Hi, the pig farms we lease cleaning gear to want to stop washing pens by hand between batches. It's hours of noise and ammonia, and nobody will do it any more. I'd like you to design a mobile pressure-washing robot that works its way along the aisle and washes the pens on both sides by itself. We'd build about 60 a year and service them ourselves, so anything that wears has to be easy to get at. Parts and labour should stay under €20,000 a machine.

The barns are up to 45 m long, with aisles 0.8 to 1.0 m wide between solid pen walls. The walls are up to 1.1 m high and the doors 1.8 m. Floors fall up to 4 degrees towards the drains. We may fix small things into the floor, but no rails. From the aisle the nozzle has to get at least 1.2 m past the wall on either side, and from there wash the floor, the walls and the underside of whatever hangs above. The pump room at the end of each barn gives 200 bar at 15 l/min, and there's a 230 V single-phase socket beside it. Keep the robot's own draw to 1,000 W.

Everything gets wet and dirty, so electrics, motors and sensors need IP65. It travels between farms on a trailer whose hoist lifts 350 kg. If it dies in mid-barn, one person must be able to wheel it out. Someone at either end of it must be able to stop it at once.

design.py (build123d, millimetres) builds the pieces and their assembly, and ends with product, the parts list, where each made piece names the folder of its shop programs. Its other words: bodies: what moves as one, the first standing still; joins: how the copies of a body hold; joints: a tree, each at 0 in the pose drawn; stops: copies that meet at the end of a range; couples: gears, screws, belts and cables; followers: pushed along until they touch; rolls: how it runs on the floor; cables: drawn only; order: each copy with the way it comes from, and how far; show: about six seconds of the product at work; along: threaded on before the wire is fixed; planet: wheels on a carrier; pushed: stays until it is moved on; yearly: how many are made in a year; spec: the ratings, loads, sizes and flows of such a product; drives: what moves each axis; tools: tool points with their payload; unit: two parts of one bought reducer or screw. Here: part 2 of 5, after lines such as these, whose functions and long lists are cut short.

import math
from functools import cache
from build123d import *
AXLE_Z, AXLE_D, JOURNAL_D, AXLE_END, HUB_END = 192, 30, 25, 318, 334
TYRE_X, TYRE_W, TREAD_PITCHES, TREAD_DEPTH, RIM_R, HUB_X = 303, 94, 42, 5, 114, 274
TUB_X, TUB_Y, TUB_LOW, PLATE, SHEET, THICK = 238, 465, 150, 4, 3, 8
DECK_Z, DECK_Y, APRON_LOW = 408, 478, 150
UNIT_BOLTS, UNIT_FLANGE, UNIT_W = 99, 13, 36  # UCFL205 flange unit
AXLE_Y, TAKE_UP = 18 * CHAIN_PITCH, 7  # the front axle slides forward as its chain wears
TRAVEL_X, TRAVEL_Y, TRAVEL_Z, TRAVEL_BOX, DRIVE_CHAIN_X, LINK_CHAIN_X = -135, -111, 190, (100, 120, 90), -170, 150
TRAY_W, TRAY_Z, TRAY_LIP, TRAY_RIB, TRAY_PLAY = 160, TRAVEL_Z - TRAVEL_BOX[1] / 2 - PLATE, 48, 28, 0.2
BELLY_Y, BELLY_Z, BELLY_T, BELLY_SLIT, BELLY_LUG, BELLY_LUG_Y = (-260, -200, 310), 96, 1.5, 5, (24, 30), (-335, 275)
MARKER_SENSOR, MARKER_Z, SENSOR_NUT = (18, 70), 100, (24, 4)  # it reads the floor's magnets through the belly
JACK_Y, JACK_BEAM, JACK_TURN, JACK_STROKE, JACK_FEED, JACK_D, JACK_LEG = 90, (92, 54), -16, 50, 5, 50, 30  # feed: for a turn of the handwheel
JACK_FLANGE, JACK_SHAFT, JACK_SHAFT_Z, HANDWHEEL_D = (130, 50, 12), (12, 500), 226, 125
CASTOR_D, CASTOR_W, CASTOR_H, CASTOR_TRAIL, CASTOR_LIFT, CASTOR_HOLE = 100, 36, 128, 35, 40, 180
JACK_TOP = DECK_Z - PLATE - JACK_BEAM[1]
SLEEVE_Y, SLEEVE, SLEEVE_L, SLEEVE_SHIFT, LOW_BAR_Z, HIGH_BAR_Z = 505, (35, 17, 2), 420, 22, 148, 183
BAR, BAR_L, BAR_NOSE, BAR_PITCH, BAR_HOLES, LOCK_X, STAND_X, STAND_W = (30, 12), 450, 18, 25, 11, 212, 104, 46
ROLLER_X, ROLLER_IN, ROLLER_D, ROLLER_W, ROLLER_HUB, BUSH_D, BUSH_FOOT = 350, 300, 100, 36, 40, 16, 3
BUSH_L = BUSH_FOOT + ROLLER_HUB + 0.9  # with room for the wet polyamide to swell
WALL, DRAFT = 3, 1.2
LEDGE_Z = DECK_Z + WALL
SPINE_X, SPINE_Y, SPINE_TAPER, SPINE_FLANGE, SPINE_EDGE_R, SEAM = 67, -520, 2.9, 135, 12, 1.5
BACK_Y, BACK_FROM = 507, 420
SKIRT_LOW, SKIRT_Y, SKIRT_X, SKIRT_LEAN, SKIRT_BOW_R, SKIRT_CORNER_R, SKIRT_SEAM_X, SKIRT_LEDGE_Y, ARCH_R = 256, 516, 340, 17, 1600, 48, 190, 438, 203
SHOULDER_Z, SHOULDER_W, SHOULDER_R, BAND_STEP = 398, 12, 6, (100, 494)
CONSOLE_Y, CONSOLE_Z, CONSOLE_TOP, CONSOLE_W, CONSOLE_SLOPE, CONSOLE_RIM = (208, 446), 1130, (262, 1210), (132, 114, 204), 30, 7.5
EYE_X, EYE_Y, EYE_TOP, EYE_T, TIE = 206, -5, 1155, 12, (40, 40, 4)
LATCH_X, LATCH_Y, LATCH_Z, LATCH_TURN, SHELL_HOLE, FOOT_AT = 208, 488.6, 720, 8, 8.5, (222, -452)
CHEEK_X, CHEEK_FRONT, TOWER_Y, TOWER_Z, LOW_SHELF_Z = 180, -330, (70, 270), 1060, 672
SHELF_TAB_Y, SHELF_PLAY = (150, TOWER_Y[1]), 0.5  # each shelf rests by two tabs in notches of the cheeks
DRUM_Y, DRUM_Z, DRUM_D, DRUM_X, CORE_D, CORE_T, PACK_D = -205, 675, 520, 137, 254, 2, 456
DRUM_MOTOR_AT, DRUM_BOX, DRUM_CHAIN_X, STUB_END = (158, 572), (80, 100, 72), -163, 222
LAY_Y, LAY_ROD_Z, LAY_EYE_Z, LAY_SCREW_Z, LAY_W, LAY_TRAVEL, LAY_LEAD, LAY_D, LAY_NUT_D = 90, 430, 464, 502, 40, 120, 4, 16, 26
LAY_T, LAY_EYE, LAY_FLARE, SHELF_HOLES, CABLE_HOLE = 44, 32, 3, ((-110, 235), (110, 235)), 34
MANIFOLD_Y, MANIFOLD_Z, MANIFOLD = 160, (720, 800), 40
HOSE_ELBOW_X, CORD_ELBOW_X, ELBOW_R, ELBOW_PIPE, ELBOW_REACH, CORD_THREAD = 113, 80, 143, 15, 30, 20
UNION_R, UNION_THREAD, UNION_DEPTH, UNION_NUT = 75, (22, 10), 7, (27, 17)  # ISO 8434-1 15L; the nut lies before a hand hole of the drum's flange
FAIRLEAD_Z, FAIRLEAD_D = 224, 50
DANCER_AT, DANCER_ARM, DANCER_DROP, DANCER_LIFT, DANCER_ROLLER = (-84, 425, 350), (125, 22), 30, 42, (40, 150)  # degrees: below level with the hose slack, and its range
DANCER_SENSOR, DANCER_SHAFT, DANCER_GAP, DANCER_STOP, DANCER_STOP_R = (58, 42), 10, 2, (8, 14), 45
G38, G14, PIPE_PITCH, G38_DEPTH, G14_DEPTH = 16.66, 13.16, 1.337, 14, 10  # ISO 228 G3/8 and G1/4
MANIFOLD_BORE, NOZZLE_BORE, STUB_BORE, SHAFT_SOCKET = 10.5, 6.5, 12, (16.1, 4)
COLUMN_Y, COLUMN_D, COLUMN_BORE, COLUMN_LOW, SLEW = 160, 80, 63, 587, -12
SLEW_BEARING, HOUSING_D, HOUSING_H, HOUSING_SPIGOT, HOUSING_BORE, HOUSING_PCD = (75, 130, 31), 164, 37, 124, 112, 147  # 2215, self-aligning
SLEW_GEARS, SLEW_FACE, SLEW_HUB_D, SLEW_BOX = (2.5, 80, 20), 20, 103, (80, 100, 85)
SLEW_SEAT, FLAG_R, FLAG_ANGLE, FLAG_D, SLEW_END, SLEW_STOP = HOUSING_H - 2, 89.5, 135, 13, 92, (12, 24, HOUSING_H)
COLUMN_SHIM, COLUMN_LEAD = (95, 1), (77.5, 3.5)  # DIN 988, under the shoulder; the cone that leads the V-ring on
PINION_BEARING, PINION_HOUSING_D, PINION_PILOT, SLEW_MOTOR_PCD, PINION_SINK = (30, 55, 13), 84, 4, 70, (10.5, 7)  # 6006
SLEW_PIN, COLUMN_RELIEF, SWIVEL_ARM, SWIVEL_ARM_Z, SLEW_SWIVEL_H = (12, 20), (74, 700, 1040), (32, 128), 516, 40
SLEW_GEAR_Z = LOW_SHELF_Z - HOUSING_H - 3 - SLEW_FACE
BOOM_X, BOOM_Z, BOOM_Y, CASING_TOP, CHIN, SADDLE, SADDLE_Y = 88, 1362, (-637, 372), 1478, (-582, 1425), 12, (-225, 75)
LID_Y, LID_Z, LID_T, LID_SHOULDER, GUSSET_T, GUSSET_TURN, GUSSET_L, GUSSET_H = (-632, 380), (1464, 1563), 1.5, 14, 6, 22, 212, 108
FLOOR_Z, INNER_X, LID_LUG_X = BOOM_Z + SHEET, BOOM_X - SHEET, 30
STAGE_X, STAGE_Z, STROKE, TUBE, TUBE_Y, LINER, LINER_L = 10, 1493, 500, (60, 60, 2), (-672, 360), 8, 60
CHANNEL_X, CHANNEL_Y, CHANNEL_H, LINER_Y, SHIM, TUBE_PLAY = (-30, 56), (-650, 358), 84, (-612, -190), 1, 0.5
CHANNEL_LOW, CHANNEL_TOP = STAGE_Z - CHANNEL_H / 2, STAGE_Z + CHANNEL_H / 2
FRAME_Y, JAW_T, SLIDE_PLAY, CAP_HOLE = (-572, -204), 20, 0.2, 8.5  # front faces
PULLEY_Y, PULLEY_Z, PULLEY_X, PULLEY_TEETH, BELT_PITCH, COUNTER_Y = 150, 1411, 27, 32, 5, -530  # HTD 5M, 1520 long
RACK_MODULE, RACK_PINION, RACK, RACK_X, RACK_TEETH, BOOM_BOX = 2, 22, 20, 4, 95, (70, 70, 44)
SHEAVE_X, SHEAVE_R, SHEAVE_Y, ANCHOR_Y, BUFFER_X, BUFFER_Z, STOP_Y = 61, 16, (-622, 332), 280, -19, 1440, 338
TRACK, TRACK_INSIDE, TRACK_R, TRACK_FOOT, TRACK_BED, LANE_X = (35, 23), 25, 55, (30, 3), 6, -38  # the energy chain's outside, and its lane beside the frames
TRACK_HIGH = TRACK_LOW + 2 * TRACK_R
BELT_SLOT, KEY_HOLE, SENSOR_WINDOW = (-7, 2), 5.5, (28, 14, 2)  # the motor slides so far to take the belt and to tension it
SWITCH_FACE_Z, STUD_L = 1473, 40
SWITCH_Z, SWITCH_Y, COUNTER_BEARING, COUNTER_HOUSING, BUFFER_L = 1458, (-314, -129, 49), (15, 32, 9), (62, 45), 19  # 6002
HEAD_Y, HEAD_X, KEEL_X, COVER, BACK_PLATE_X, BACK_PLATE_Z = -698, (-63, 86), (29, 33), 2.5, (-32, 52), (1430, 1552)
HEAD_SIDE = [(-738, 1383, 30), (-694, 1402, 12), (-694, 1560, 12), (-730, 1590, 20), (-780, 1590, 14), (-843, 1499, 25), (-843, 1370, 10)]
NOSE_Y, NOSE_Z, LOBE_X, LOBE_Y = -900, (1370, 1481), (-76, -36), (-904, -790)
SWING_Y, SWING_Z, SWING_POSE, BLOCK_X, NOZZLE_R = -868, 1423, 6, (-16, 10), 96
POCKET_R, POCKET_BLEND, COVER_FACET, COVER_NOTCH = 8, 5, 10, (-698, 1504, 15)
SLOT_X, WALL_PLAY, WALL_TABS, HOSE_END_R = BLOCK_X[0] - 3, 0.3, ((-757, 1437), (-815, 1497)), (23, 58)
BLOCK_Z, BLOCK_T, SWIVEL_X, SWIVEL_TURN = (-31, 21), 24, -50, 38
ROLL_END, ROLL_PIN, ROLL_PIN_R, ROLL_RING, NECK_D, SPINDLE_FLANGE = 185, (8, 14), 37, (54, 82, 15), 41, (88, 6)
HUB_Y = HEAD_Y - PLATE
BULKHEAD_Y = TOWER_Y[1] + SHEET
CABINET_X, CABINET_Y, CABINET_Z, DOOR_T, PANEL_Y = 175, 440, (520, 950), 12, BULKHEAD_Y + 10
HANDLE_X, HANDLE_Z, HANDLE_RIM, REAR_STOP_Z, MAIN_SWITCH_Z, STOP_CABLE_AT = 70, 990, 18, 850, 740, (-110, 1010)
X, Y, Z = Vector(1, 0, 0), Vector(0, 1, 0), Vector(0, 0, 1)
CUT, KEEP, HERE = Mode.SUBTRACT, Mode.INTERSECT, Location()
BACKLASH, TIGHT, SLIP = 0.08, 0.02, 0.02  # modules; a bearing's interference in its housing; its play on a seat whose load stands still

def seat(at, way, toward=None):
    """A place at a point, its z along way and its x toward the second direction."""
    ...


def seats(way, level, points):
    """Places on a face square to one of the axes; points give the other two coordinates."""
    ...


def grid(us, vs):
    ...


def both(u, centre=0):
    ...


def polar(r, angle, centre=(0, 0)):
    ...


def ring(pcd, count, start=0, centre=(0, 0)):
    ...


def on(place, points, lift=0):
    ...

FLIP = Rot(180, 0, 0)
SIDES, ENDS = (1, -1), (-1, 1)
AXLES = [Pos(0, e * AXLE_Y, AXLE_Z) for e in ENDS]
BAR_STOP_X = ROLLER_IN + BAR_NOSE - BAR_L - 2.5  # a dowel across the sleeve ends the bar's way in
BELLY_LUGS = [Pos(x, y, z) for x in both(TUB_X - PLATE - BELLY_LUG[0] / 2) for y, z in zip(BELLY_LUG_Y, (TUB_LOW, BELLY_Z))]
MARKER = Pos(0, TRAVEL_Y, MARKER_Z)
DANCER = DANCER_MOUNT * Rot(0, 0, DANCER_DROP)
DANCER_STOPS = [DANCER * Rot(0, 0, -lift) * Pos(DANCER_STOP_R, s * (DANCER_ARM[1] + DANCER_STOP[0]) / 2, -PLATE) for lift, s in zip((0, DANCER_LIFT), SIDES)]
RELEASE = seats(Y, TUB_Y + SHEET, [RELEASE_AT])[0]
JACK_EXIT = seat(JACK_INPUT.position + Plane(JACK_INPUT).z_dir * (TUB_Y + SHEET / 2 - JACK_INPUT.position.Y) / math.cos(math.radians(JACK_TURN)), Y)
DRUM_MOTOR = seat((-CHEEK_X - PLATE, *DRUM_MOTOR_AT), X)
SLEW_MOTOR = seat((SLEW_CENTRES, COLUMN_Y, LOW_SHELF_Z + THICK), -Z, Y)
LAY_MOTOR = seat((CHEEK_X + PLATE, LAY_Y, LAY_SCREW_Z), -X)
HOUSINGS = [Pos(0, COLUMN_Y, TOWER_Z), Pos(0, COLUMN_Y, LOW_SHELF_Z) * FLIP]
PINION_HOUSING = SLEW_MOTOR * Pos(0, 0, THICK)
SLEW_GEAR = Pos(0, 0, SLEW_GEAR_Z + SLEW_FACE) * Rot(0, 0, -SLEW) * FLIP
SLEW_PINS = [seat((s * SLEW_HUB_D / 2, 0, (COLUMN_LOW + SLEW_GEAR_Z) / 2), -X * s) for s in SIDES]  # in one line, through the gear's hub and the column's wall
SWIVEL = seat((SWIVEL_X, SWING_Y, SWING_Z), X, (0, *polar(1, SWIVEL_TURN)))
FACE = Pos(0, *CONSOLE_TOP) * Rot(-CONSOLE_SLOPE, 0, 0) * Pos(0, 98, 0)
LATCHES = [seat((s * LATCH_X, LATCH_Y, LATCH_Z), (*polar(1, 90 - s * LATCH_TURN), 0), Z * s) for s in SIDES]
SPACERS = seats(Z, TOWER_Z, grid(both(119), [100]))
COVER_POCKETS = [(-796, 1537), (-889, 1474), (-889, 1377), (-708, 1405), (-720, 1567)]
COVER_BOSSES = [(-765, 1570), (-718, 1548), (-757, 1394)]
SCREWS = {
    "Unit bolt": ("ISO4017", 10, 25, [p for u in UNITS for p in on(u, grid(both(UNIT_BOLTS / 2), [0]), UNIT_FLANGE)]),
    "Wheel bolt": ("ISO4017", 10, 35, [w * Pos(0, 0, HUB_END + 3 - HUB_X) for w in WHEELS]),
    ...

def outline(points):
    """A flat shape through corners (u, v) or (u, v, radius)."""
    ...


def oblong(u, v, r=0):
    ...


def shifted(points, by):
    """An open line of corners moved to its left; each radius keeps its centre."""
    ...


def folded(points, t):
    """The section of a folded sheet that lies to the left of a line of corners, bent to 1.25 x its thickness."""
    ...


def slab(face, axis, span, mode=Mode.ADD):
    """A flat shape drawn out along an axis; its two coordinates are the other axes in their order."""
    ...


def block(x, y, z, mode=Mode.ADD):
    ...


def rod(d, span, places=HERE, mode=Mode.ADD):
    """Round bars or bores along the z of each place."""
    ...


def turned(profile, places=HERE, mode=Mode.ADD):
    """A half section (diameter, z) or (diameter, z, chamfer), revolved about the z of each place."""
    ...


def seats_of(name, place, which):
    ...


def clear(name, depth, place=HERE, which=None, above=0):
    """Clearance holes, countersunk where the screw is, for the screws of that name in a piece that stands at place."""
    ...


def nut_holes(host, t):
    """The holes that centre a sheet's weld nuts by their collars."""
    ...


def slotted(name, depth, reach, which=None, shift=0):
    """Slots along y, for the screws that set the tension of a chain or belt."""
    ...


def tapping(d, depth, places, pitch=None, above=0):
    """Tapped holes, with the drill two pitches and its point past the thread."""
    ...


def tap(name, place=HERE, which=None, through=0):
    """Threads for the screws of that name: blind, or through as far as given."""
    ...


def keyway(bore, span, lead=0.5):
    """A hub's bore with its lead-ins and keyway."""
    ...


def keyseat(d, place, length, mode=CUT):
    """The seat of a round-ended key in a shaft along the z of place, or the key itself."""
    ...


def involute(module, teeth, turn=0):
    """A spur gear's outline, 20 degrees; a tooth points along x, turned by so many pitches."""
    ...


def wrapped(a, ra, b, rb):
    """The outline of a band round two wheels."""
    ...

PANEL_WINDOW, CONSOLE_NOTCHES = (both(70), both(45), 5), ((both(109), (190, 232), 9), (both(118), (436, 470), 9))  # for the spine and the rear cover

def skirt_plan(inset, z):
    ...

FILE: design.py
def band_plan(inset, z):
    """In the middle of the end the band steps back again, to take the spine's foot."""
    w, y = BAND_STEP
    step = shifted([(-w - 20, -y - 20), (-w, -y, 4), (w, -y, 4), (w + 20, -y - 20)], inset)
    with BuildSketch(Plane.XY.offset(z)) as plan:
        add(skirt_plan(inset + SHOULDER_W, 0))
        add(outline(step), mode=CUT)
        fillet([v for v in plan.vertices() if v.Y < -y - 2 and abs(v.X) < w + 20], 8 - inset)
    return plan.sketch.face()


@cache
def skirt_body(inset):
    """The skirt leans in toward the floor. Over a round shoulder it steps back to a low band, whose top is the shells' ledge."""
    shoulder = SHOULDER_Z - inset
    level = lambda z: [e for e in part.edges() if e.center().X > -240 and all(abs(v.Z - z) < 0.01 for v in e.vertices())]
    with BuildPart() as part:
        loft([skirt_plan(inset + SKIRT_LEAN * (LEDGE_Z - z) / (LEDGE_Z - SKIRT_LOW), z) for z in (SKIRT_LOW - 20 - inset, shoulder)], ruled=True)
        fillet(level(shoulder), SHOULDER_R - inset)
        extrude(band_plan(inset, shoulder), amount=LEDGE_Z - SHOULDER_Z, dir=Z)
        fillet(level(LEDGE_Z - inset), SHOULDER_R - inset)
    return part.part


# The skirts lie on their tools at the draft angle
SKIRT_TRIM = Pos(SKIRT_SEAM_X + 3, 0, SKIRT_LOW - 1) * Rot(0, -DRAFT, 0)
END_TRIM = Pos(0, -SKIRT_LEDGE_Y - 3, SKIRT_LOW - 2) * Rot(-DRAFT, 0, 0)


@cache
def make_right_skirt():
    with BuildPart() as part:
        add(skirt_body(0))
        add(Solid.make_box(200, 1200, 200, Plane((0, -600, 0))).moved(SKIRT_TRIM), mode=KEEP)
        add(skirt_body(WALL), mode=CUT)
        rod(2 * ARCH_R, (200, 400), seats(X, 0, grid(both(AXLE_Y), [AXLE_Z])), CUT)
        clear("Side skirt screw", 5, above=1)
        rod(10.5, both(5), Pos(*FOOT_AT, LEDGE_Z), CUT)
    return part.part


def make_left_skirt():
    return mirror(make_right_skirt(), Plane.YZ)


def make_end_skirt():
    with BuildPart() as part:
        add(skirt_body(0))
        add(Solid.make_box(2 * SKIRT_SEAM_X - SEAM, 200, 200, Plane((SEAM / 2 - SKIRT_SEAM_X, -200, 0))).moved(END_TRIM), mode=KEEP)
        add(skirt_body(WALL), mode=CUT)
        clear("End skirt screw", 8)
    return part.part


# ---------------------------------------------------------------- wheels and wall guides

def make_tyre():
    """4.00-8, foam-filled; five rows of blocks."""
    w, r, p = TYRE_W / 2, AXLE_Z - TREAD_DEPTH, math.pi * AXLE_Z / TREAD_PITCHES - 2
    centre = [(-p, -5), (0, -10), (p, -5), (p, 5), (0, 10), (-p, 5)]
    rows = [(centre, 0, 0, r, 0)]  # shape, lean, across, radius, stagger
    for s in SIDES:
        rows += [([(-p, -5 * s), (0, -9 * s), (p, -5 * s), (p, 6 * s), (-p, 6 * s)], 14 * s, 20 * s, r - 2.5, 0.5), (grid(both(p - 3), [-5]) + grid(both(p - 3)[::-1], [5]), 42 * s, 34 * s, r - 11, 0)]
    with BuildPart() as part:
        with BuildSketch(Plane.XZ.shift_origin((0, 0, TYRE_X - HUB_X))):
            with BuildLine():
                Polyline((r - 17, 7 - w), (r - 4.5, -28), (r, -10), (r, 10), (r - 4.5, 28), (r - 17, w - 7))
                ThreePointArc((r - 17, w - 7), (145, w), (RIM_R - 8, w - 13))
                Line((RIM_R - 8, w - 13), (RIM_R - 8, 13 - w))
                ThreePointArc((RIM_R - 8, 13 - w), (145, -w), (r - 17, 7 - w))
            make_face()
        revolve(axis=Axis.Z)
        add([Solid.extrude(Plane.YZ.offset(-4) * outline(shape), X * (4 + TREAD_DEPTH)).moved(Rot(0, 0, 360 * (k + turn) / TREAD_PITCHES) * Pos(radius, 0, TYRE_X - HUB_X + across) * Rot(0, -lean, 0))
             for shape, lean, across, radius, turn in rows for k in range(TREAD_PITCHES)], clean=False)
    return part.part


def make_rim():
    mid, w, d, hub = TYRE_X - HUB_X, TYRE_W / 2, 2 * RIM_R, HUB_END - HUB_X
    flange = [(d - 16, w - 13), (d - 2, w - 6.5), (d, w - 3), (d - 6, w - 2), (d - 24, w - 11), (d - 34, 12), (120, 3), (44, 3)]
    with BuildPart() as part:
        turned([(0, 0), (34, 0), (44, 5), *((a, mid - b) for a, b in flange[::-1]), *((a, mid + b) for a, b in flange), (44, hub, 2), (0, hub)])
        keyway(JOURNAL_D, (0, hub))
    return part.part


def make_guide_sleeve():
    w, h, t = SLEEVE
    with BuildPart() as part:
        slab(oblong(both(w / 2), both(h / 2), 2.5), "x", both(SLEEVE_L / 2))
        slab(oblong(both(w / 2 - t), both(h / 2 - t), 0.5), "x", both(SLEEVE_L / 2), CUT)
        rod(6.5, both(h), Pos(LOCK_X - SLEEVE_SHIFT, 0, 0), CUT)
        rod(5, both(h), Pos(BAR_STOP_X - SLEEVE_SHIFT, 0, 0), CUT)
    return part.part


def make_lock_pad():
    with BuildPart() as part:
        slab(oblong(both(16), both(15), 2), "z", (-PLATE, 0))
        rod(SCREWS["Lock pin"][1], (-PLATE, 0), mode=CUT)
    return part.part


def make_sleeve_stand():
    h = HIGH_BAR_Z - LOW_BAR_Z - SLEEVE[1]
    with BuildPart() as part:
        slab(folded([(STAND_W / 2, 0), (STAND_W / 2, h), (-STAND_W / 2, h), (-STAND_W / 2, 0)], SHEET), "y", both(15))
    return part.part


def make_guide_bar():
    """The roller's bolt is at the origin; a row of holes sets the width."""
    with BuildPart() as part:
        block((BAR_NOSE - BAR_L, BAR_NOSE), both(BAR[0] / 2), both(BAR[1] / 2))
        rod(10.5, both(BAR[1]), mode=CUT)
        rod(6.5, both(BAR[1]), [Pos(LOCK_X - ROLLER_IN - k * BAR_PITCH, 0, 0) for k in range(BAR_HOLES)], CUT)
    return part.part


def make_roller_bush():
    with BuildPart() as part:
        turned([(10.2, 0), (26, 0, 0.5), (26, BUSH_FOOT, 0.5), (BUSH_D - 0.2, BUSH_FOOT), (BUSH_D - 0.2, BUSH_L, 0.5), (10.2, BUSH_L)])
    return part.part


ROLLER_RECESS = (46, 80, 14)


def make_guide_roller():
    inner, outer, deep = ROLLER_RECESS
    with BuildPart() as part:
        turned([(BUSH_D, 0, 0.5), (ROLLER_D, 0, 3), (ROLLER_D, ROLLER_W, 3), (inner, ROLLER_W), (inner, ROLLER_HUB, 1), (BUSH_D, ROLLER_HUB, 0.5)])
        turned([(inner, ROLLER_W), (outer, ROLLER_W), (outer, ROLLER_W - deep), (inner, ROLLER_W - deep)], mode=CUT)
    return part.part


# ---------------------------------------------------------------- column and boom casing

def make_column():
    """Relieved between its two bearing seats."""
    seat_d, shoulder, plate, (waist, low, high) = SLEW_BEARING[0] - SLIP, TOWER_Z + SLEW_SEAT + COLUMN_SHIM[1], BOOM_Z - SADDLE, COLUMN_RELIEF
    with BuildPart() as part:
        turned([(COLUMN_BORE, COLUMN_LOW, 1), (seat_d, COLUMN_LOW, 1), (seat_d, low), (waist, low + 3), (waist, high - 3), (seat_d, high), (seat_d, shoulder),
                (COLUMN_LEAD[0], shoulder), (COLUMN_D, shoulder + COLUMN_LEAD[1]), (COLUMN_D, plate), (seat_d, plate), (seat_d, FLOOR_Z, 1), (COLUMN_BORE, FLOOR_Z, 1)])
        rod(SLEW_PIN[0], (0, SLEW_HUB_D), SLEW_PINS[0], CUT)
    return part.part


def make_saddle_plate():
    with BuildPart() as part:
        slab(outline([(-INNER_X, SADDLE_Y[0], 5), (INNER_X, SADDLE_Y[0], 5), (INNER_X, SADDLE_Y[1], 5), (-INNER_X, SADDLE_Y[1], 5)]), "z", (BOOM_Z - SADDLE, BOOM_Z))
        rod(SLEW_BEARING[0] + 0.5, (1300, 1400), mode=CUT)
        tap("Boom bolt", through=20)
    return part.part


def make_gusset():
    """Stands out from the column along x, its top edge at z = 0; the corner is cut away for the ring weld."""
    r = COLUMN_D / 2
    with BuildPart() as part:
        slab(outline([(r, -GUSSET_H), (r + 6, -GUSSET_H), (GUSSET_L, -8), (GUSSET_L, 0), (r + 36, 0), (r, -30)]), "y", both(GUSSET_T / 2))
    return part.part


def make_boom_casing():
    with BuildPart() as part:
        slab(folded([(-BOOM_X, CASING_TOP), (-BOOM_X, BOOM_Z), (BOOM_X, BOOM_Z), (BOOM_X, CASING_TOP)], SHEET), "y", BOOM_Y)
        slab(outline([(BOOM_Y[0], BOOM_Z - 1), (CHIN[0], BOOM_Z - 1), (CHIN[0], BOOM_Z + 9), (BOOM_Y[0], CHIN[1])]), "x", both(100), CUT)
        rod(SLEW_BEARING[0] + 0.5, (1300, 1400), mode=CUT)
        rod(9, (1300, 1400), Pos(0, BOOM_Y[1] - 25, 0), CUT)  # drain
        rod(9, (-5, 5), seat((-BOOM_X, COUNTER_Y, PULLEY_Z), X), CUT)  # the key reaches the pinion here
        for name in ("Boom bolt", "Counter screw", "Switch screw"):
            clear(name, SHEET)
        nut_holes("Boom casing", SHEET)
        slotted("Boom motor screw", SHEET, (BELT_SLOT[1] - BELT_SLOT[0]) / 2, shift=sum(BELT_SLOT) / 2)
        tap("Track foot screw", through=12)
    return part.part


def make_boom_end():
    x, z, c = BOOM_X - 1, LID_Z[1] - LID_T - 1, LID_SHOULDER
    with BuildPart() as part:
        slab(outline([(-x, BOOM_Z, 6), (x, BOOM_Z, 6), (x, z - c), (x - c, z), (c - x, z), (-x, z - c)]), "y", (BOOM_Y[1], BOOM_Y[1] + SHEET))
        rod(6, both(5), seat((BUFFER_X, BOOM_Y[1], BUFFER_Z), Y), CUT)
    return part.part


def make_boom_lid():
    x, (low, top), c = BOOM_X + LID_T, LID_Z, LID_SHOULDER
    with BuildPart() as part:
        slab(folded([(x, low), (x, top - c), (x - c, top), (c - x, top), (-x, top - c), (-x, low)], LID_T), "y", LID_Y)
        clear("Lid screw", LID_T)
        clear("Lid top screw", LID_T)
    return part.part


def make_mouth_plate():
    """Keeps spray from rising into the boom's mouth."""
    with BuildPart() as part:
        slab(oblong((-INNER_X, 55), (BOOM_Y[0] - 6, CHIN[0] + 42), 5), "z", (BOOM_Z - SHEET, BOOM_Z))
        clear("Mouth screw", SHEET)
    return part.part


# ---------------------------------------------------------------- head covers

def inside(points, by):
    """A closed outline, drawn clockwise, made smaller."""
    return outline(shifted([points[-1][:2], *points, points[0][:2]], -by)[1:-1])


def gear_cover_side(inset):
    """The head's side with the nose round the nozzle's gearbox."""
    corners = [*HEAD_SIDE[:-1], (HEAD_SIDE[-1][0], NOSE_Z[1], 5), (NOSE_Y, NOSE_Z[1], 14), (NOSE_Y, NOSE_Z[0], 14)]
    return inside(corners[::-1], inset)


def pocket(y, z, r):
    """A screw's pocket, flared toward the nearest edge of the cover; at the nose it takes the whole corner."""
    way = 150 if z > 1500 and y < -760 else 45 if z > 1550 else 0 if y > -760 else 135 if z > SWING_Z else 225
    return wrapped((y, z), r, polar(22, way, (y, z)), r + (14 if y < SWING_Y else 8 if y < -760 else 2))


def facet(inset):
    """What the bevel between the brow and the side takes away, above the brow's pocket."""
    knee, top = (Vector(HEAD_X[1], *p[:2]) for p in HEAD_SIDE[5:3:-1])
    along = (top - knee).normalized()
    out = (X + X.cross(along)).normalized()
    return Solid.make_box(90, 60, 30).moved(Plane(knee + along * (62 - inset) - out * (COVER_FACET / math.sqrt(2) + inset), along, out).location * Pos(0, -30, 0))


def scalloped_side():
    """The side without the screws' pockets, blended into them."""
    with BuildSketch() as side:
        add(gear_cover_side(0))
        add([pocket(y, z, POCKET_R) for y, z in COVER_POCKETS], mode=CUT)
    return Face(side.face().outer_wire().offset_2d(-POCKET_BLEND).offset_2d(POCKET_BLEND))


def make_gear_cover():
    x0, x1, side = KEEL_X[1], HEAD_X[1], scalloped_side()
    with BuildPart() as room:
        slab(Face(side.outer_wire().offset_2d(-COVER)), "x", (x0, x1 - COVER))
        add(facet(COVER), mode=CUT)
    with BuildPart() as panel:  # raised on the nose
        slab(oblong((x0 + 15, x1 - 7), (NOSE_Z[0] + 27, NOSE_Z[1] - 22), 4), "y", (NOSE_Y - 2, NOSE_Y + 1))
        fillet(panel.faces().sort_by(Axis.Y)[0].edges(), 1.8)
    with BuildPart() as part:
        slab(side, "x", (x0 + 6, x1))
        fillet(part.faces().sort_by(Axis.X)[-1].edges(), 4.5)
        slab(gear_cover_side(0), "x", (x0, x0 + 6))
        add(facet(0), mode=CUT)
        turned([(0, x0), (22, x0), (22, x1 - 6), (19, x1 - 3), (13, x1 - 1), (0, x1 - 1)], seat((0, HEAD_SIDE[5][0] + 8, HEAD_SIDE[5][1] - 2), X))  # bead along the knee
        add(panel.part)
        add(room.part, mode=CUT)
        rod(2 * COVER_NOTCH[2], (-12, 0), seat((x1, *COVER_NOTCH[:2]), X), CUT)
        block((x0, BACK_PLATE_X[1] + 0.5), (HUB_Y - 0.5, HEAD_Y + 0.5), BACK_PLATE_Z, CUT)
        slab(oblong((x0 - 10, STAGE_X + 33), both(33, STAGE_Z), 8), "y", (HEAD_Y - 2, HEAD_Y + 6), CUT)
        clear("Gear cover screw", 6)
    return part.part


def nozzle_slot(grow):
    """The room in which the nozzle swings."""
    with BuildSketch() as slot:
        with Locations((SWING_Y, SWING_Z)):
            Circle(NOZZLE_R + 3 + grow)
        with Locations((SWING_Y, SWING_Z + 65 + grow)):
            Rectangle(300, 300, align=(Align.CENTER, Align.MAX), mode=KEEP)
    return slot.face()


WALL_FRONT_Z = (NOSE_Z[0] + 13, NOSE_Z[1])


def make_splash_wall():
    """Lines the nozzle's slot. It stays on the keel, with the hose behind it, when the cover comes off."""
    front, (low, top) = HEAD_SIDE[-1][0], WALL_FRONT_Z
    with BuildPart() as part:
        slab(nozzle_slot(COVER), "x", (SLOT_X - COVER, KEEL_X[0]))
        for y, z in WALL_TABS:
            slab(wrapped((y, z), 6, (y - 12, z - 12), 12), "x", (KEEL_X[0] - 4, KEEL_X[0]))
        slab(inside(HEAD_SIDE[::-1], COVER + WALL_PLAY), "x", HEAD_X, KEEP)
        block((LOBE_X[1] + WALL_PLAY, SLOT_X), (front, front + COVER + 2 * WALL_PLAY), (low + WALL_PLAY, top - WALL_PLAY))
        slab(nozzle_slot(0), "x", (SLOT_X, KEEL_X[1]), CUT)
        clear("Splash wall screw", 4)
    return part.part


def make_motor_cover():
    """An open cup that slides off over hose and cables, with the lobe that hides the swivel; the nozzle swings in the slot between lobe and keel."""
    x0, x1 = HEAD_X[0], KEEL_X[1] - 0.5
    with BuildPart() as lobe:
        slab(oblong(LOBE_Y, (NOSE_Z[0] - 3, NOSE_Z[1]), 14), "x", LOBE_X)
        fillet(lobe.faces().sort_by(Axis.X)[0].edges(), 9)
    with BuildPart() as room:
        slab(inside(HEAD_SIDE[::-1], COVER), "x", (x0 + COVER, x1 + 1))
        fillet(room.faces().sort_by(Axis.X)[0].edges(), 5)
    with BuildPart() as hollow:
        slab(oblong((LOBE_Y[0] + COVER, LOBE_Y[1] - COVER), (NOSE_Z[0] - 3 + 2 * COVER + 0.5, NOSE_Z[1] - COVER), 14 - COVER), "x", (LOBE_X[0] + COVER, LOBE_X[1] + 1))
        fillet(hollow.faces().sort_by(Axis.X)[0].edges(), 9 - COVER)
    with BuildPart() as part:
        slab(inside(HEAD_SIDE[::-1], 0), "x", (x0, x1))
        fillet(part.faces().sort_by(Axis.X)[0].edges(), 5 + COVER)
        add(lobe.part)
        slab(nozzle_slot(0), "x", (SLOT_X, x1 + 1), CUT)
        add([room.part, hollow.part], mode=CUT)
        block((LOBE_X[1], SLOT_X + 1), both(5, HEAD_SIDE[-1][0]), WALL_FRONT_Z, CUT)
        block((KEEL_X[0], x1 + 1), (-920, -765), (1360, SWING_Z + 69), CUT)
        with Locations(SWIVEL):  # the socket that keeps the swivel from turning
            block(both(18), both(18), (LOBE_X[0] + 1 - SWIVEL_X, -11))
            block(both(15.3), both(15.3), (LOBE_X[0] + COVER - SWIVEL_X, 0), CUT)
        rod(14, (0, x1 - x0 - 4.5), seats(-X, KEEL_X[0], COVER_BOSSES))
        rod(9, (6, 100), seats(-X, KEEL_X[0], COVER_BOSSES), CUT)
        block((BACK_PLATE_X[0] - 0.5, x1 + 1), (HUB_Y - 0.5, HEAD_Y + 0.5), BACK_PLATE_Z, CUT)
        slab(oblong((STAGE_X - 33, x1 + 10), (STAGE_Z - 33, STAGE_Z + ROLL_PIN_R + 6), 8), "y", (HEAD_Y - 2, HEAD_Y + 6), CUT)
        clear("Motor cover screw", 6)
    return part.part



BELLY = [(-TUB_Y, TUB_LOW), (BELLY_Y[0], TUB_LOW), (BELLY_Y[1], BELLY_Z), (BELLY_Y[2], BELLY_Z), (TUB_Y, TUB_LOW)]


def make_tub_side():
    """The right one; the axles come up into open slots."""
    top, x = DECK_Z - PLATE, (TUB_X - PLATE, TUB_X)
    with BuildPart() as part:
        slab(outline([(-TUB_Y, top), *BELLY[:2], *((*p, 10) for p in BELLY[2:4]), BELLY[4], (TUB_Y, top)]), "x", x)
        for y in ((-AXLE_Y - 17 - TAKE_UP, 17 - AXLE_Y), both(17, AXLE_Y)):
            slab(oblong(y, (0, AXLE_Z + 17), 16), "x", x, CUT)
        nut_holes("Tub side", PLATE)
        slotted("Unit bolt", 20, TAKE_UP / 2, (0, 1), -TAKE_UP / 2)
        slotted("Tray screw", PLATE, 6)
        clear("Supply screw", PLATE)
    return part.part


def make_nut_plate():
    """Slides inside the tub with the front axle's flange unit."""
    low, top = AXLE_Z - 14, AXLE_Z + 27
    with BuildPart() as part:
        slab(oblong(both(UNIT_BOLTS / 2 + 14), (low, top), 5), "x", both(THICK / 2))
        slab(oblong(both(17), (0, AXLE_Z + 17), 16), "x", both(THICK), CUT)
        rod(SCREWS["Unit bolt"][1], both(THICK), seats(X, 0, grid(both(UNIT_BOLTS / 2), [AXLE_Z])), CUT)
    return part.part


def make_belly_plate():
    """Shuts the chains in from below; wash water leaves by its holes"""
    ends = [tuple(Vector(a) + (Vector(b) - Vector(a)).normalized() * BELLY_SLIT)[:2] for a, b in (BELLY[:2], BELLY[:2:-1])]
    with BuildPart() as part:
        slab(folded([ends[1], *BELLY[3:0:-1], ends[0]], BELLY_T), "x", both(TUB_X))
        rod(9, (-BELLY_T, 0), seats(Z, BELLY_Z, grid(both(120), (-170, -20, 130, 280))), CUT)
        rod(CASTOR_HOLE, (-BELLY_T, 0), Pos(0, JACK_Y, BELLY_Z), CUT)
        clear("Belly screw", BELLY_T)
    return part.part


def make_belly_lug():
    with BuildPart() as part:
        block(both(BELLY_LUG[0] / 2), both(BELLY_LUG[1] / 2), (0, THICK))
        tap("Belly screw", BELLY_LUGS[0], [0], through=12)
    return part.part


def apron(end):
    """The lip at its foot carries the guide sleeves."""
    line = [(-TUB_Y - SHEET, DECK_Z - PLATE), (-TUB_Y - SHEET, APRON_LOW + SHEET), (SLEEVE[0] / 2 - SLEEVE_Y, APRON_LOW + SHEET)]
    return folded(line, SHEET).rotate(Axis.Y, 90 + 90 * end)


def make_front_apron():
    with BuildPart() as part:
        slab(apron(-1), "x", both(TUB_X))
    return part.part


def make_rear_apron():
    with BuildPart() as part:
        slab(apron(1), "x", both(TUB_X))
        rod(FAIRLEAD_D + 0.5, both(10), seat((0, TUB_Y, FAIRLEAD_Z), Y), CUT)
        rod(16.5, (-SHEET, 0), RELEASE, CUT)
        rod(JACK_SHAFT[0] + 2, both(SHEET), JACK_EXIT, CUT)
        nut_holes("Rear apron", SHEET)
    return part.part


def make_deck():
    z = (DECK_Z - PLATE, DECK_Z)
    with BuildPart() as part:
        slab(oblong(both(TUB_X), both(DECK_Y), 25), "z", z)
        for y in ((-400, 35), (145, 255), (295, 420)):  # drain under the drum, way of the twin hose, way of the cables
            slab(oblong(both(150), y, 25), "z", z, CUT)
        rod(10.5, z, [Pos(s * FOOT_AT[0], FOOT_AT[1], 0) for s in SIDES], CUT)
        nut_holes("Deck", PLATE)
        tap("Earth screw", which=[1], through=8)
    return part.part


def cheek(side):
    """Carries the drum in an open slot, and the tower's shelves."""
    x, front, (y0, y1), low = (side * CHEEK_X, side * (CHEEK_X + PLATE)), DRUM_Y - 42, both(TIE[0] / 2, EYE_Y), TOWER_Z - TIE[1]
    slot = [(front, DRUM_Z + 17), (DRUM_Y + 17, DRUM_Z + 17, 16), (DRUM_Y + 17, DRUM_Z - 17, 16), (front, DRUM_Z - 17)]
    slab(outline([(CHEEK_FRONT, DECK_Z), (TOWER_Y[1], DECK_Z), (TOWER_Y[1], TOWER_Z), (y1, TOWER_Z), (y1, low), (y0, low),
                  (front, DRUM_Z + 80, 20), *slot, (front, DRUM_Z - 80, 20)]), "x", x)
    slab(outline([(-200, 745, 15), (35, 745, 15), (35, 1020, 15)]), "x", x, CUT)
    slab(outline([(-265, 445, 15), (45, 445, 15), (45, 625, 15), (-190, 600, 15)]), "x", x, CUT)
    slab(oblong((110, 225), (830, 1010), 15), "x", x, CUT)
    for z in (LOW_SHELF_Z, TOWER_Z - THICK):
        slab(oblong(SHELF_TAB_Y, (z, z + THICK + SHELF_PLAY)), "x", x, CUT)
    nut_holes("Right cheek" if side > 0 else "Left cheek", PLATE)
    clear("Lay rod screw", PLATE)
    tap("Torque arm screw", through=12)


def make_right_cheek():
    with BuildPart() as part:
        cheek(1)
        rod(24, (0, PLATE), LAY_MOTOR, CUT)
        slab(oblong((135, 245), (490, 575), 15), "x", (CHEEK_X, CHEEK_X + PLATE), CUT)  # water hose and cables
        clear("Lay motor screw", PLATE)
    return part.part


def make_left_cheek():
    with BuildPart() as part:
        cheek(-1)
        rod(40, (0, PLATE), DRUM_MOTOR, CUT)
        rod(20.5, both(10), seat((-CHEEK_X, LAY_Y, LAY_SCREW_Z), X), CUT)
        slab(oblong((150, 245), (440, 500), 15), "x", (-CHEEK_X - PLATE, -CHEEK_X), CUT)  # cables
        slotted("Drum motor screw", PLATE, 3)
        tap("Lay bush screw", through=12)
    return part.part


def shelf(low):
    slab(oblong(both(CHEEK_X), TOWER_Y), "z", (low, low + THICK))
    slab(oblong(both(CHEEK_X + PLATE), SHELF_TAB_Y), "z", (low, low + THICK))
    rod(HOUSING_SPIGOT + 0.4, (low, low + THICK), Pos(0, COLUMN_Y, 0), CUT)
    rod(CABLE_HOLE, (0, THICK), seats(Z, low, SHELF_HOLES), CUT)
    clear("Housing screw", THICK)


def make_upper_shelf():
    with BuildPart() as part:
        shelf(TOWER_Z - THICK)
        rod(5, (-THICK, 0), SPACERS, CUT)
    return part.part


HOME_SWITCH = Pos(*polar(FLAG_R, FLAG_ANGLE, (0, COLUMN_Y)), SLEW_GEAR_Z + SLEW_FACE + 10)  # 2 over the flag screw's head


def make_lower_shelf():
    with BuildPart() as part:
        shelf(LOW_SHELF_Z)
        rod(PINION_BEARING[1] + 0.2, (0, THICK), SLEW_MOTOR, CUT)
        rod(12, (0, 50), HOME_SWITCH, CUT)  # M12 x 1
        clear("Slew motor screw", HOUSING_H + THICK)
    return part.part


def make_slew_stop():
    t, length, h = SLEW_STOP
    with BuildPart() as part:
        block(both(t / 2), both(length / 2), (-h, 0))
    return part.part


def make_swivel_arm():
    w, length = SWIVEL_ARM
    x, y0, y1 = w / 2, TOWER_Y[1] - length, TOWER_Y[1]
    with BuildPart() as part:
        slab(outline([(-x, y0, 12), (x, y0, 12), (x, y1), (-x, y1)]), "z", (SWIVEL_ARM_Z, SWIVEL_ARM_Z + PLATE))
        clear("Slew swivel screw", PLATE)
    return part.part

def make_bulkhead():
    """Stiffens the tower, carries the cabinet, and folds over at the top to take the touch panel."""
    y, near, far = TOWER_Y[1], *((FACE * Pos(0, v, -WALL)).position for v in (0, 66))
    knee = (y, near.Z + (near.Y - y) * math.tan(math.radians(CONSOLE_SLOPE)))
    x = CHEEK_X + PLATE
    with BuildPart() as part:
        slab(folded([(far.Y, far.Z), knee, (y, DECK_Z)], SHEET), "x", both(x))
        for s in SIDES:
            block((s * 94, s * 200), (250, 450), (TOWER_Z, 1250), CUT)
        slab(oblong(both(155), (DECK_Z + 14, SWIVEL_ARM_Z - 18), 15), "y", (y, BULKHEAD_Y), CUT)
        slab(oblong(both(122), (SWIVEL_ARM_Z + 10, LOW_SHELF_Z - 18), 15), "y", (y, BULKHEAD_Y), CUT)  # the slew gear goes in here
        rod(CABLE_HOLE, both(5), seats(Y, y, [STOP_CABLE_AT]), CUT)
        extrude(FACE * oblong(*PANEL_WINDOW), amount=8, both=True, mode=CUT)
        nut_holes("Bulkhead", SHEET)
    return part.part


HANDLE_CORNER = (BACK_Y - WALL, CABINET_Z[1] + 12)


def make_handle_bracket():
    y, z = HANDLE_CORNER
    with BuildPart() as part:
        slab(folded([(BULKHEAD_Y, z), (y, z), (y, HANDLE_Z + HANDLE_RIM)], SHEET), "x", both(HANDLE_X + HANDLE_RIM))
        slab(oblong(both(50), (BULKHEAD_Y + 30, y - 45), 15), "z", (z, z + SHEET), CUT)
        nut_holes("Handle bracket", SHEET)
    return part.part


def make_handle_stay():
    """Takes the weight of a hand on the handle up to the tower's top shelf."""
    y, z, top = HANDLE_CORNER[0] - SHEET, HANDLE_CORNER[1] + SHEET, TOWER_Z - THICK / 2
    with BuildPart() as part:
        slab(outline([(BULKHEAD_Y, z), (y - 6, z), (y, z + 6), (y, HANDLE_Z + HANDLE_RIM), (BULKHEAD_Y + 15, top), (BULKHEAD_Y, top)]), "x", both(SHEET / 2))
    return part.part


def make_shell_bracket():
    """The right one; its flange lies parallel to the shell's rear."""
    x, end = CHEEK_X + PLATE + SHEET, (LATCHES[0] * Pos(0, 0, -10)).position
    along = Vector(*polar(1, -LATCH_TURN))
    corner, tip = end + along * ((x - end.X) / along.X), end + along * 18
    with BuildPart() as part:
        slab(folded([(x, TOWER_Y[1] - 35), (corner.X, corner.Y), (tip.X, tip.Y)], SHEET), "z", both(25, LATCH_Z))
        nut_holes("Shell bracket", SHEET)
    return part.part


def make_cover_bracket():
    """The front one: holds the end skirt down and the spine's foot."""
    y = -TUB_Y - SHEET
    with BuildPart() as part:
        slab(folded([(y, 476), (y, LEDGE_Z), (-SKIRT_LEDGE_Y, LEDGE_Z)], SHEET), "x", both(SPINE_FLANGE))
        clear("End skirt screw", SHEET)
        nut_holes("Cover bracket", SHEET)
    return part.part


def make_tie_tube():
    w, h, t = TIE
    with BuildPart() as part:
        slab(oblong(both(w / 2), both(h / 2), 6), "x", both(EYE_X + EYE_T))
        slab(oblong(both(w / 2 - t), both(h / 2 - t), 6 - t), "x", both(EYE_X + EYE_T), CUT)
    return part.part


def make_lifting_eye():
    w, h = TIE[0] / 2, EYE_TOP - TOWER_Z
    with BuildPart() as part:
        slab(outline([(-w, 0), (w, 0), (w, h, 12), (-w, h, 12)]), "x", both(EYE_T / 2))
        rod(16.5, both(EYE_T), seat((0, 0, h - w - 2), X), CUT)
    return part.part


def make_motor_tray():
    """Its long edges are folded down, so that the chain's pull doesn't twist it."""
    x, top, (y0, y1), bend = TUB_X - PLATE - TRAY_PLAY, TRAY_Z + PLATE, both(TRAY_W / 2, TRAVEL_Y), 3 * PLATE
    with BuildPart() as part:
        slab(folded([(-x, TRAY_Z + TRAY_LIP), (-x, TRAY_Z), (x, TRAY_Z), (x, TRAY_Z + TRAY_LIP)], PLATE), "y", (y0 + bend, y1 - bend))
        slab(folded([(y1, top - TRAY_RIB), (y1, top), (y0, top), (y0, top - TRAY_RIB)], PLATE), "x", both(x - bend))
        clear("Travel motor screw", PLATE)
        rod(MARKER_SENSOR[0] + 0.5, (0, MARKER_SENSOR[1]), MARKER, CUT)
        nut_holes("Motor tray", PLATE)
    return part.part


def make_jack_beam():
    """With the deck it makes a closed box across the tub."""
    (y0, y1), top = both(JACK_BEAM[0] / 2, JACK_Y), DECK_Z - PLATE
    with BuildPart() as part:
        slab(folded([(y0, top), (y0, JACK_TOP), (y1, JACK_TOP), (y1, top)], SHEET), "x", both(TUB_X - PLATE))
        nut_holes("Jack beam", SHEET)
    return part.part


def make_dancer_bracket():
    """Stands out from the rear apron, with the angle sensor on one side and the arm on the other."""
    x, y, z = DANCER_AT
    with BuildPart() as part:
        slab(outline([(TUB_Y, z - 46), (TUB_Y, z + 36), (y - 54, z + 36, 10), (y - 54, z - 46, 10)]), "x", (x - PLATE, x))
        rod(DANCER_SHAFT + 4, (-PLATE, 0), DANCER, CUT)
        rod(DANCER_STOP[0], (0, PLATE), DANCER_STOPS, CUT)
        clear("Dancer screw", PLATE)
    return part.part


def make_dancer_arm():
    """Its roller lies on the twin hose by its own weight: it sinks when the hose is slack, and rises when it is taut."""
    (length, w), z = DANCER_ARM, (DANCER_GAP, DANCER_GAP + THICK)
    with BuildPart() as part:
        slab(wrapped((0, 0), w / 2, (length, 0), w / 2), "z", z)
        rod(DANCER_SHAFT, z, mode=CUT)
        rod(8, z, Pos(length, 0, 0), CUT)  # M8, for the roller's axle
        rod(4, (-8, 1), seats_of("Dancer arm screw", DANCER, None), CUT)
    return part.part


def make_fairlead():
    with BuildPart() as part:
        turned([(38, -8, 3), (FAIRLEAD_D, -8, 1), (FAIRLEAD_D, 0), (90, 0), (90, 10, 2), (38, 10, 5)])
        clear("Fairlead screw", 10, FAIRLEAD)
    return part.part


FAIRLEAD = seat((0, TUB_Y + SHEET, FAIRLEAD_Z), Y)


# ---------------------------------------------------------------- axles, drum, hose guide and water

KEY_L = 25
AXLE_KEYS = [seat((x, 0, 0), X) for x in (DRIVE_CHAIN_X + 7, LINK_CHAIN_X - 7)]
WHEEL_KEYS = [seat((s * (HUB_X + AXLE_END) / 2, 0, 0), X) for s in SIDES]
STUBS = [seat((s * DRUM_X, DRUM_Y, DRUM_Z), X * s) for s in SIDES]
FLANGES = [STUBS[0], STUBS[1] * Rot(0, 0, 180)]  # each hand hole faces a web of the other flange
STUB_KEY, STUB_L = Pos(0, 0, -DRUM_CHAIN_X - 7 - DRUM_X), STUB_END - DRUM_X
JOINTS = [p * Pos(0, 0, STUB_L) for p in STUBS]
STUB_ELBOW = STUBS[0] * Pos(0, 0, -6) * FLIP
HOSE_ELBOW, CORD_ELBOW = (seat((x, DRUM_Y, DRUM_Z + z), Z, -Y) for x, z in ((HOSE_ELBOW_X, UNION_R - UNION_DEPTH), (CORD_ELBOW_X, CORE_D / 2)))
UNION = HOSE_ELBOW * Pos(0, 0, UNION_DEPTH - UNION_THREAD[1])


def make_axle():
    with BuildPart() as part:
        turned([(0, -AXLE_END), (JOURNAL_D, -AXLE_END, 1), (JOURNAL_D, -TUB_X), (AXLE_D, -TUB_X, 0.5), (AXLE_D, TUB_X, 0.5),
                (JOURNAL_D, TUB_X), (JOURNAL_D, AXLE_END, 1), (0, AXLE_END)], seat((0, 0, 0), X))
        for place in AXLE_KEYS:
            keyseat(AXLE_D, place, KEY_L)
        for place in WHEEL_KEYS:
            keyseat(JOURNAL_D, place, KEY_L)
        tap("Wheel bolt", AXLES[0], (0, 1))
    return part.part


def make_drum_stub():
    """Hollow for the water on one side and the mains on the other; an elbow, or the cord's gland, screws in from inside the core."""
    shoulder = CHEEK_X + PLATE - DRUM_X
    with BuildPart() as part:
        turned([(STUB_BORE, -6), (44, -6, 1), (44, 0), (AXLE_D, 0), (AXLE_D, shoulder, 0.5), (JOURNAL_D, shoulder), (JOURNAL_D, STUB_L, 1), (STUB_BORE, STUB_L)])
        tapping(G38, G38_DEPTH, [Pos(0, 0, STUB_L), Pos(0, 0, -6) * FLIP], PIPE_PITCH)
        keyseat(AXLE_D, STUB_KEY, KEY_L)
    return part.part


def make_drum_flange():
    with BuildPart() as part:
        rod(DRUM_D, (0, PLATE))
        rod(AXLE_D + 0.3, (0, PLATE), mode=CUT)
        rod(70, (0, PLATE), on(HERE, ring(2 * UNION_R, 3)), CUT)
        rod(84, (0, PLATE), on(HERE, ring(385, 8)), CUT)
    return part.part


def make_drum_core():
    with BuildPart() as part:
        turned([(CORE_D - 2 * CORE_T, -DRUM_X), (CORE_D, -DRUM_X), (CORE_D, DRUM_X), (CORE_D - 2 * CORE_T, DRUM_X)], seat((0, 0, 0), X))
        rod(ELBOW_PIPE + 0.5, (100, 140), Pos(HOSE_ELBOW_X, 0, 0), CUT)
        rod(CORD_THREAD + 0.5, (100, 140), Pos(CORD_ELBOW_X, 0, 0), CUT)
    return part.part


def make_twin_hose():
    """55 m, as it lies on the drum, over its two elbows; two turns always stay on."""
    turns, w = 10, DRUM_X - 0.5
    crests = [(PACK_D - 12 * (k % 3 == 0), -w + 2 * w * k / (3 * turns)) for k in range(3 * turns + 1)]
    with BuildPart() as part:
        turned([(CORE_D, -w), *crests, (CORE_D, w)], seat((0, 0, 0), X))
        block((CORD_ELBOW_X - 16, HOSE_ELBOW_X + 16), (-ELBOW_REACH - 30, 16), (0, ELBOW_R + 14), CUT)
    return part.part


def make_lay_rod():
    with BuildPart() as part:
        turned([(0, -CHEEK_X), (LAY_D, -CHEEK_X, 1), (LAY_D, CHEEK_X, 1), (0, CHEEK_X)], seat((0, LAY_Y, LAY_ROD_Z), X))
        tap("Lay rod screw")
    return part.part


def make_lay_slider():
    with BuildPart() as part:
        block(both(LAY_W / 2), both(LAY_T / 2, LAY_Y), (LAY_ROD_Z - 16, LAY_SCREW_Z + 21))
        rod(LAY_D + 0.2, both(LAY_W), seat((0, LAY_Y, LAY_ROD_Z), X), CUT)
        rod(LAY_NUT_D - 0.08, both(LAY_W), seat((0, LAY_Y, LAY_SCREW_Z), X), CUT)
        tap("Lay nut screw", through=12)
        mouth = [(0, LAY_T / 2), (LAY_EYE + 2 * LAY_FLARE, LAY_T / 2), (LAY_EYE, LAY_T / 2 - LAY_FLARE)]
        turned(mouth + [(d, -z) for d, z in mouth[::-1]], seat((0, LAY_Y, LAY_EYE_Z), Y), CUT)
    return part.part


LAY_BUSH = seat((-CHEEK_X - PLATE, LAY_Y, LAY_SCREW_Z), X)


def make_lay_bush():
    with BuildPart() as part:
        turned([(10.1, -6, 0.5), (48, -6, 1), (48, 0), (20, 0), (20, 23.7, 1), (10.1, 23.7, 0.5)])
        clear("Lay bush screw", 6, LAY_BUSH)
    return part.part


def make_lead_screw():
    """Tr16 x 4 with a collar pinned on at each end of the travel; the first takes the motor's shaft."""
    a, b = both(LAY_TRAVEL + LAY_W / 2, CHEEK_X + PLATE)
    with BuildPart() as part:
        turned([(0, 8), (22, 8, 1), (22, a), (LAY_D, a), (LAY_D, b), (22, b), (22, b + 20), (10, b + 20), (10, b + 38, 1), (0, b + 38)])
        keyway(10, (8, 31))
        tap("Lay hub screw", LAY_MOTOR, through=6)
        rod(4, (0, 12), seats_of("Lay hub screw", LAY_MOTOR, None), CUT)
    return part.part


MANIFOLD_X = CHEEK_X + PLATE + MANIFOLD / 2
PORTS = [seat((MANIFOLD_X, MANIFOLD_Y, MANIFOLD_Z[1]), Z), seat((MANIFOLD_X, MANIFOLD_Y, MANIFOLD_Z[0]), -Z), seat((MANIFOLD_X + MANIFOLD / 2, MANIFOLD_Y, sum(MANIFOLD_Z) / 2), X)]


def make_manifold():
    with BuildPart() as part:
        block(both(MANIFOLD / 2, MANIFOLD_X), both(MANIFOLD / 2, MANIFOLD_Y), MANIFOLD_Z)
        tapping(G38, G38_DEPTH, PORTS[:2], PIPE_PITCH)
        tapping(G14, G14_DEPTH, PORTS[2], PIPE_PITCH)
        rod(MANIFOLD_BORE, MANIFOLD_Z, Pos(MANIFOLD_X, MANIFOLD_Y, 0), CUT)
        clear("Manifold screw", MANIFOLD)
    return part.part


# ---------------------------------------------------------------- slew

def make_bearing_housing():
    """Its bearing aligns itself by 1.5 degrees; the welded shelves lie out of line by 0.3 at the most."""
    seat_d, w = SLEW_BEARING[1] - 2 * TIGHT, SLEW_BEARING[2]
    with BuildPart() as part:
        turned([(HOUSING_BORE, -5), (HOUSING_SPIGOT, -5, 1), (HOUSING_SPIGOT, 0), (HOUSING_D, 0, 1), (HOUSING_D, HOUSING_H, 1),
                (seat_d, HOUSING_H, 1), (seat_d, SLEW_SEAT - w), (HOUSING_BORE, SLEW_SEAT - w)])
        tap("Housing screw", HOUSINGS[0], range(4))
        tap("Seal plate screw", HOUSINGS[0])
    return part.part


SEAL_PLATE = HOUSINGS[0] * Pos(0, 0, HOUSING_H)


def make_seal_plate():
    """Covers the top bearing; the V-ring's lip runs on it."""
    with BuildPart() as part:
        rod(HOUSING_D, (0, SHEET))
        rod(COLUMN_D + 4, (0, SHEET), mode=CUT)
        clear("Seal plate screw", SHEET, SEAL_PLATE)
    return part.part


def spur(module, teeth, face, hub_d, hub, nose=(0, 0), turn=0):
    """A toothed disc from z = 0 up, a hub above it and a nose below that bears on a bearing's inner ring."""
    extrude(involute(module, teeth, turn), amount=face, dir=Z)
    if hub:
        turned([(0, face), (hub_d, face), (hub_d, face + hub, 1), (0, face + hub)])
    if nose[1]:
        rod(nose[0], (-nose[1], 0))


def make_slew_gear():
    """Two coiled spring pins, without play, take its torque to the column: 4 kN each at the peak."""
    bore, top = SLEW_BEARING[0] + 0.05, SLEW_GEAR_Z + SLEW_FACE - COLUMN_LOW
    with BuildPart() as part:
        spur(SLEW_GEARS[0], SLEW_GEARS[1], SLEW_FACE, SLEW_HUB_D, top - SLEW_FACE, (86, 3))
        turned([(0, -3), (bore + 2, -3), (bore, -2), (bore, top - 1), (bore + 2, top), (0, top)], mode=CUT)
        tap("Flag screw", SLEW_GEAR, through=SLEW_FACE)
        rod(SLEW_PIN[0], (-1, SLEW_HUB_D + 1), SLEW_GEAR.inverse() * SLEW_PINS[0], CUT)
    return part.part


def make_slew_pinion():
    """Its sleeve runs in two bearings of its own, so that the gearbox's shaft carries the torque alone."""
    sleeve, shoulder, top = PINION_BEARING[0] - SLIP, LOW_SHELF_Z - HOUSING_H - SLEW_GEAR_Z, LOW_SHELF_Z + PINION_PILOT - SLEW_GEAR_Z
    with BuildPart() as part:
        spur(SLEW_GEARS[0], SLEW_GEARS[2], SLEW_FACE, 36, shoulder - SLEW_FACE, turn=0.5)
        turned([(0, shoulder), (sleeve, shoulder), (sleeve, top, 0.5), (0, top)])
        keyway(20, (0, top))
    return part.part


def make_pinion_housing():
    """Hangs under the shelf on the gearbox's screws; its upper bearing stands proud, as the pilot."""
    seat_d, w = PINION_BEARING[1] - TIGHT, PINION_BEARING[2]
    with BuildPart() as part:
        turned([(seat_d, 0, 0.5), (PINION_HOUSING_D, 0, 0.5), (PINION_HOUSING_D, HOUSING_H, 0.5), (seat_d, HOUSING_H, 0.5),
                (seat_d, HOUSING_H - w), (49, HOUSING_H - w), (49, w - PINION_PILOT), (seat_d, w - PINION_PILOT)])
        rod(PINION_SINK[0], (0, PINION_SINK[1]), seats_of("Slew motor screw", PINION_HOUSING, None), CUT)
        clear("Slew motor screw", HOUSING_H, PINION_HOUSING)
    return part.part


# ---------------------------------------------------------------- telescope

RACK_NOTCH = (RACK_X - RACK / 2 - 2, PULLEY_X + 11)
ROPE_X = both(SHEAVE_R, SHEAVE_X)


def throat(grow, r):
    """The opening that the channel slides in: open at the left for the energy chain, and below for rack and belt."""
    (x0, x1), (z0, z1), above = (CHANNEL_X[0] - grow, CHANNEL_X[1] + grow), (CHANNEL_LOW - grow, CHANNEL_TOP + grow), STAGE_Z + 23
    return [(-46, above), (x0, above), (x0, z1, r), (x1, z1, 7), (x1, z0, 7), (RACK_NOTCH[1], z0)], [(RACK_NOTCH[0], z0), (LANE_X, z0, r)]


def belt_way(low):
    """Open at the top, so that both strands of the endless belt drop in."""
    return [(RACK_NOTCH[1], 1425), (60, 1425, 6), (60, low, 6), (RACK_NOTCH[0], low, 6)]


def make_boom_frame():
    """The front one."""
    upper, lower = throat(5, 3)
    lug = [(LID_LUG_X + u, z) for u, z in ((16, 1556), (10, LID_Z[1] - LID_T), (-10, LID_Z[1] - LID_T), (-16, 1556))]
    with BuildPart() as part:
        slab(outline([(LANE_X, FLOOR_Z), (INNER_X - 6, FLOOR_Z), (INNER_X, FLOOR_Z + 6), (INNER_X, 1548), (INNER_X - 8, 1556), *lug, (-46, 1556, 3), *upper, *belt_way(FLOOR_Z + 10), *lower]),
             "y", (FRAME_Y[0], FRAME_Y[0] + THICK))
        rod(6, both(20), seats(Y, FRAME_Y[0], [(ROPE_X[1], STAGE_Z), (BUFFER_X, BUFFER_Z)]), CUT)  # M6, for a rope's tensioner and a buffer
        tap("Jaw screw", which=range(6), through=32)
        tap("Pinion block screw", through=72)
        tap("Lid top screw", which=[0])
    return part.part


JAW_Y = (FRAME_Y[0] - JAW_T, FRAME_Y[0])


def make_jaw():
    """The front one. The channel lies on it, and the edge of its lower flange runs along the lip; the corner's relief is sunk into the floor."""
    lip, floor, right, r = CHANNEL_X[0] - SLIDE_PLAY, CHANNEL_LOW - SLIDE_PLAY, INNER_X - 6, 4.5
    with BuildPart() as part:
        slab(outline([(LANE_X, FLOOR_Z + 1, 3), (right, FLOOR_Z + 1, 3), (right, floor), (RACK_NOTCH[1], floor), *belt_way(FLOOR_Z + 12), (RACK_NOTCH[0], floor),
                      (lip, floor), (lip, floor + 10), (LANE_X, floor + 10)]), "y", JAW_Y)
        rod(2 * r, (0, JAW_T), seat((lip + r, FRAME_Y[0], floor), -Y), CUT)
        clear("Jaw screw", JAW_T + 4, which=range(3))
        tap("Guard screw")
    return part.part


def make_jaw_cap():
    """Bears on the channel's top and web. Its wide holes let it be set to the channel as folded, and again as it wears."""
    web, roof, right, (z0, z1) = CHANNEL_X[1] + SLIDE_PLAY, CHANNEL_TOP + SLIDE_PLAY, INNER_X - 6, both(12, STAGE_Z)
    with BuildPart() as part:
        slab(outline([(-46, roof), (web, roof, 7), (web, 1456), (right, 1456, 3), (right, z0), (ROPE_X[1] - 8, z0, 4.5), (ROPE_X[1] - 8, z1, 4.5), (right, z1),
                      (right, 1548), (right - 7, 1555), (-46, 1555, 3)]), "y", JAW_Y)
        rod(CAP_HOLE, (-JAW_T - 4, 0), SCREWS["Jaw screw"][3][3:6], CUT)
    return part.part


def make_mouth_guard():
    """Clear sheet on the front jaw, which keeps fingers from pinion and belt; the rack fills its notch over the whole stroke."""
    x, low, top, wing, (x0, x1), tips = INNER_X - 3, BOOM_Z + 1, CHANNEL_LOW - 2, TRACK_HIGH - TRACK[1] / 2 - 5, both(RACK / 2 + 2, RACK_X), RACK_LINE - RACK_MODULE - 2
    with BuildPart() as part:
        slab(outline([(-x, low, 4), (x, low, 8), (x, top, 4), (x1, top), (x1, tips, 2), (x0, tips, 2), (x0, top), (CHANNEL_X[0] - 3, top, 2), (CHANNEL_X[0] - 3, wing, 4), (-x, wing, 4)]),
             "y", (JAW_Y[0] - SHEET, JAW_Y[0]))
        rod(18, (-SHEET, 0), SCREWS["Jaw screw"][3][:3], CUT)
        clear("Guard screw", SHEET)
    return part.part


def sensor_window(grow):
    length, h, r = SENSOR_WINDOW
    return oblong(both(length / 2 + grow, SWITCH_Y[0]), both(h / 2 + grow, SWITCH_FACE_Z + 1), r + grow)


def make_window_plug():
    """Bonded into the channel's web from inside. The switch doesn't see it, and no finger gets in ahead of the jaw's cap."""
    x = CHANNEL_X[1] - PLATE
    with BuildPart() as part:
        slab(sensor_window(4), "x", (x - 2, x))
        slab(sensor_window(-0.2), "x", (x, CHANNEL_X[1] - 0.2))
    return part.part


def make_middle_channel():
    x0, x1 = CHANNEL_X
    with BuildPart() as part:
        slab(folded([(x0, CHANNEL_LOW), (x1, CHANNEL_LOW), (x1, CHANNEL_TOP), (x0, CHANNEL_TOP)], PLATE), "y", CHANNEL_Y)
        for y in SHEAVE_Y:
            slab(oblong(both(SHEAVE_R + 4.5, y), both(7.5, STAGE_Z), 2), "x", (x1 - PLATE, x1), CUT)
        # The front switch sees this window when the boom is closed; the channel's tail leaves the rear one at 309 of stroke and the middle one at 487.
        slab(sensor_window(0), "x", (x1 - PLATE, x1), CUT)
        for name in ("Liner screw", "Rack screw", "Stop screw"):
            clear(name, PLATE)
        rod(KEY_HOLE, (20, CHANNEL_H), SCREWS["Rack screw"][3], CUT)  # the key passes the upper flange, a finger doesn't
        slab(oblong(both(6.5, BUFFER_X), both(13.5, STOP_Y), 6), "z", (STAGE_Z, CHANNEL_TOP), CUT)
        tap("Sheave screw", through=7)
    return part.part
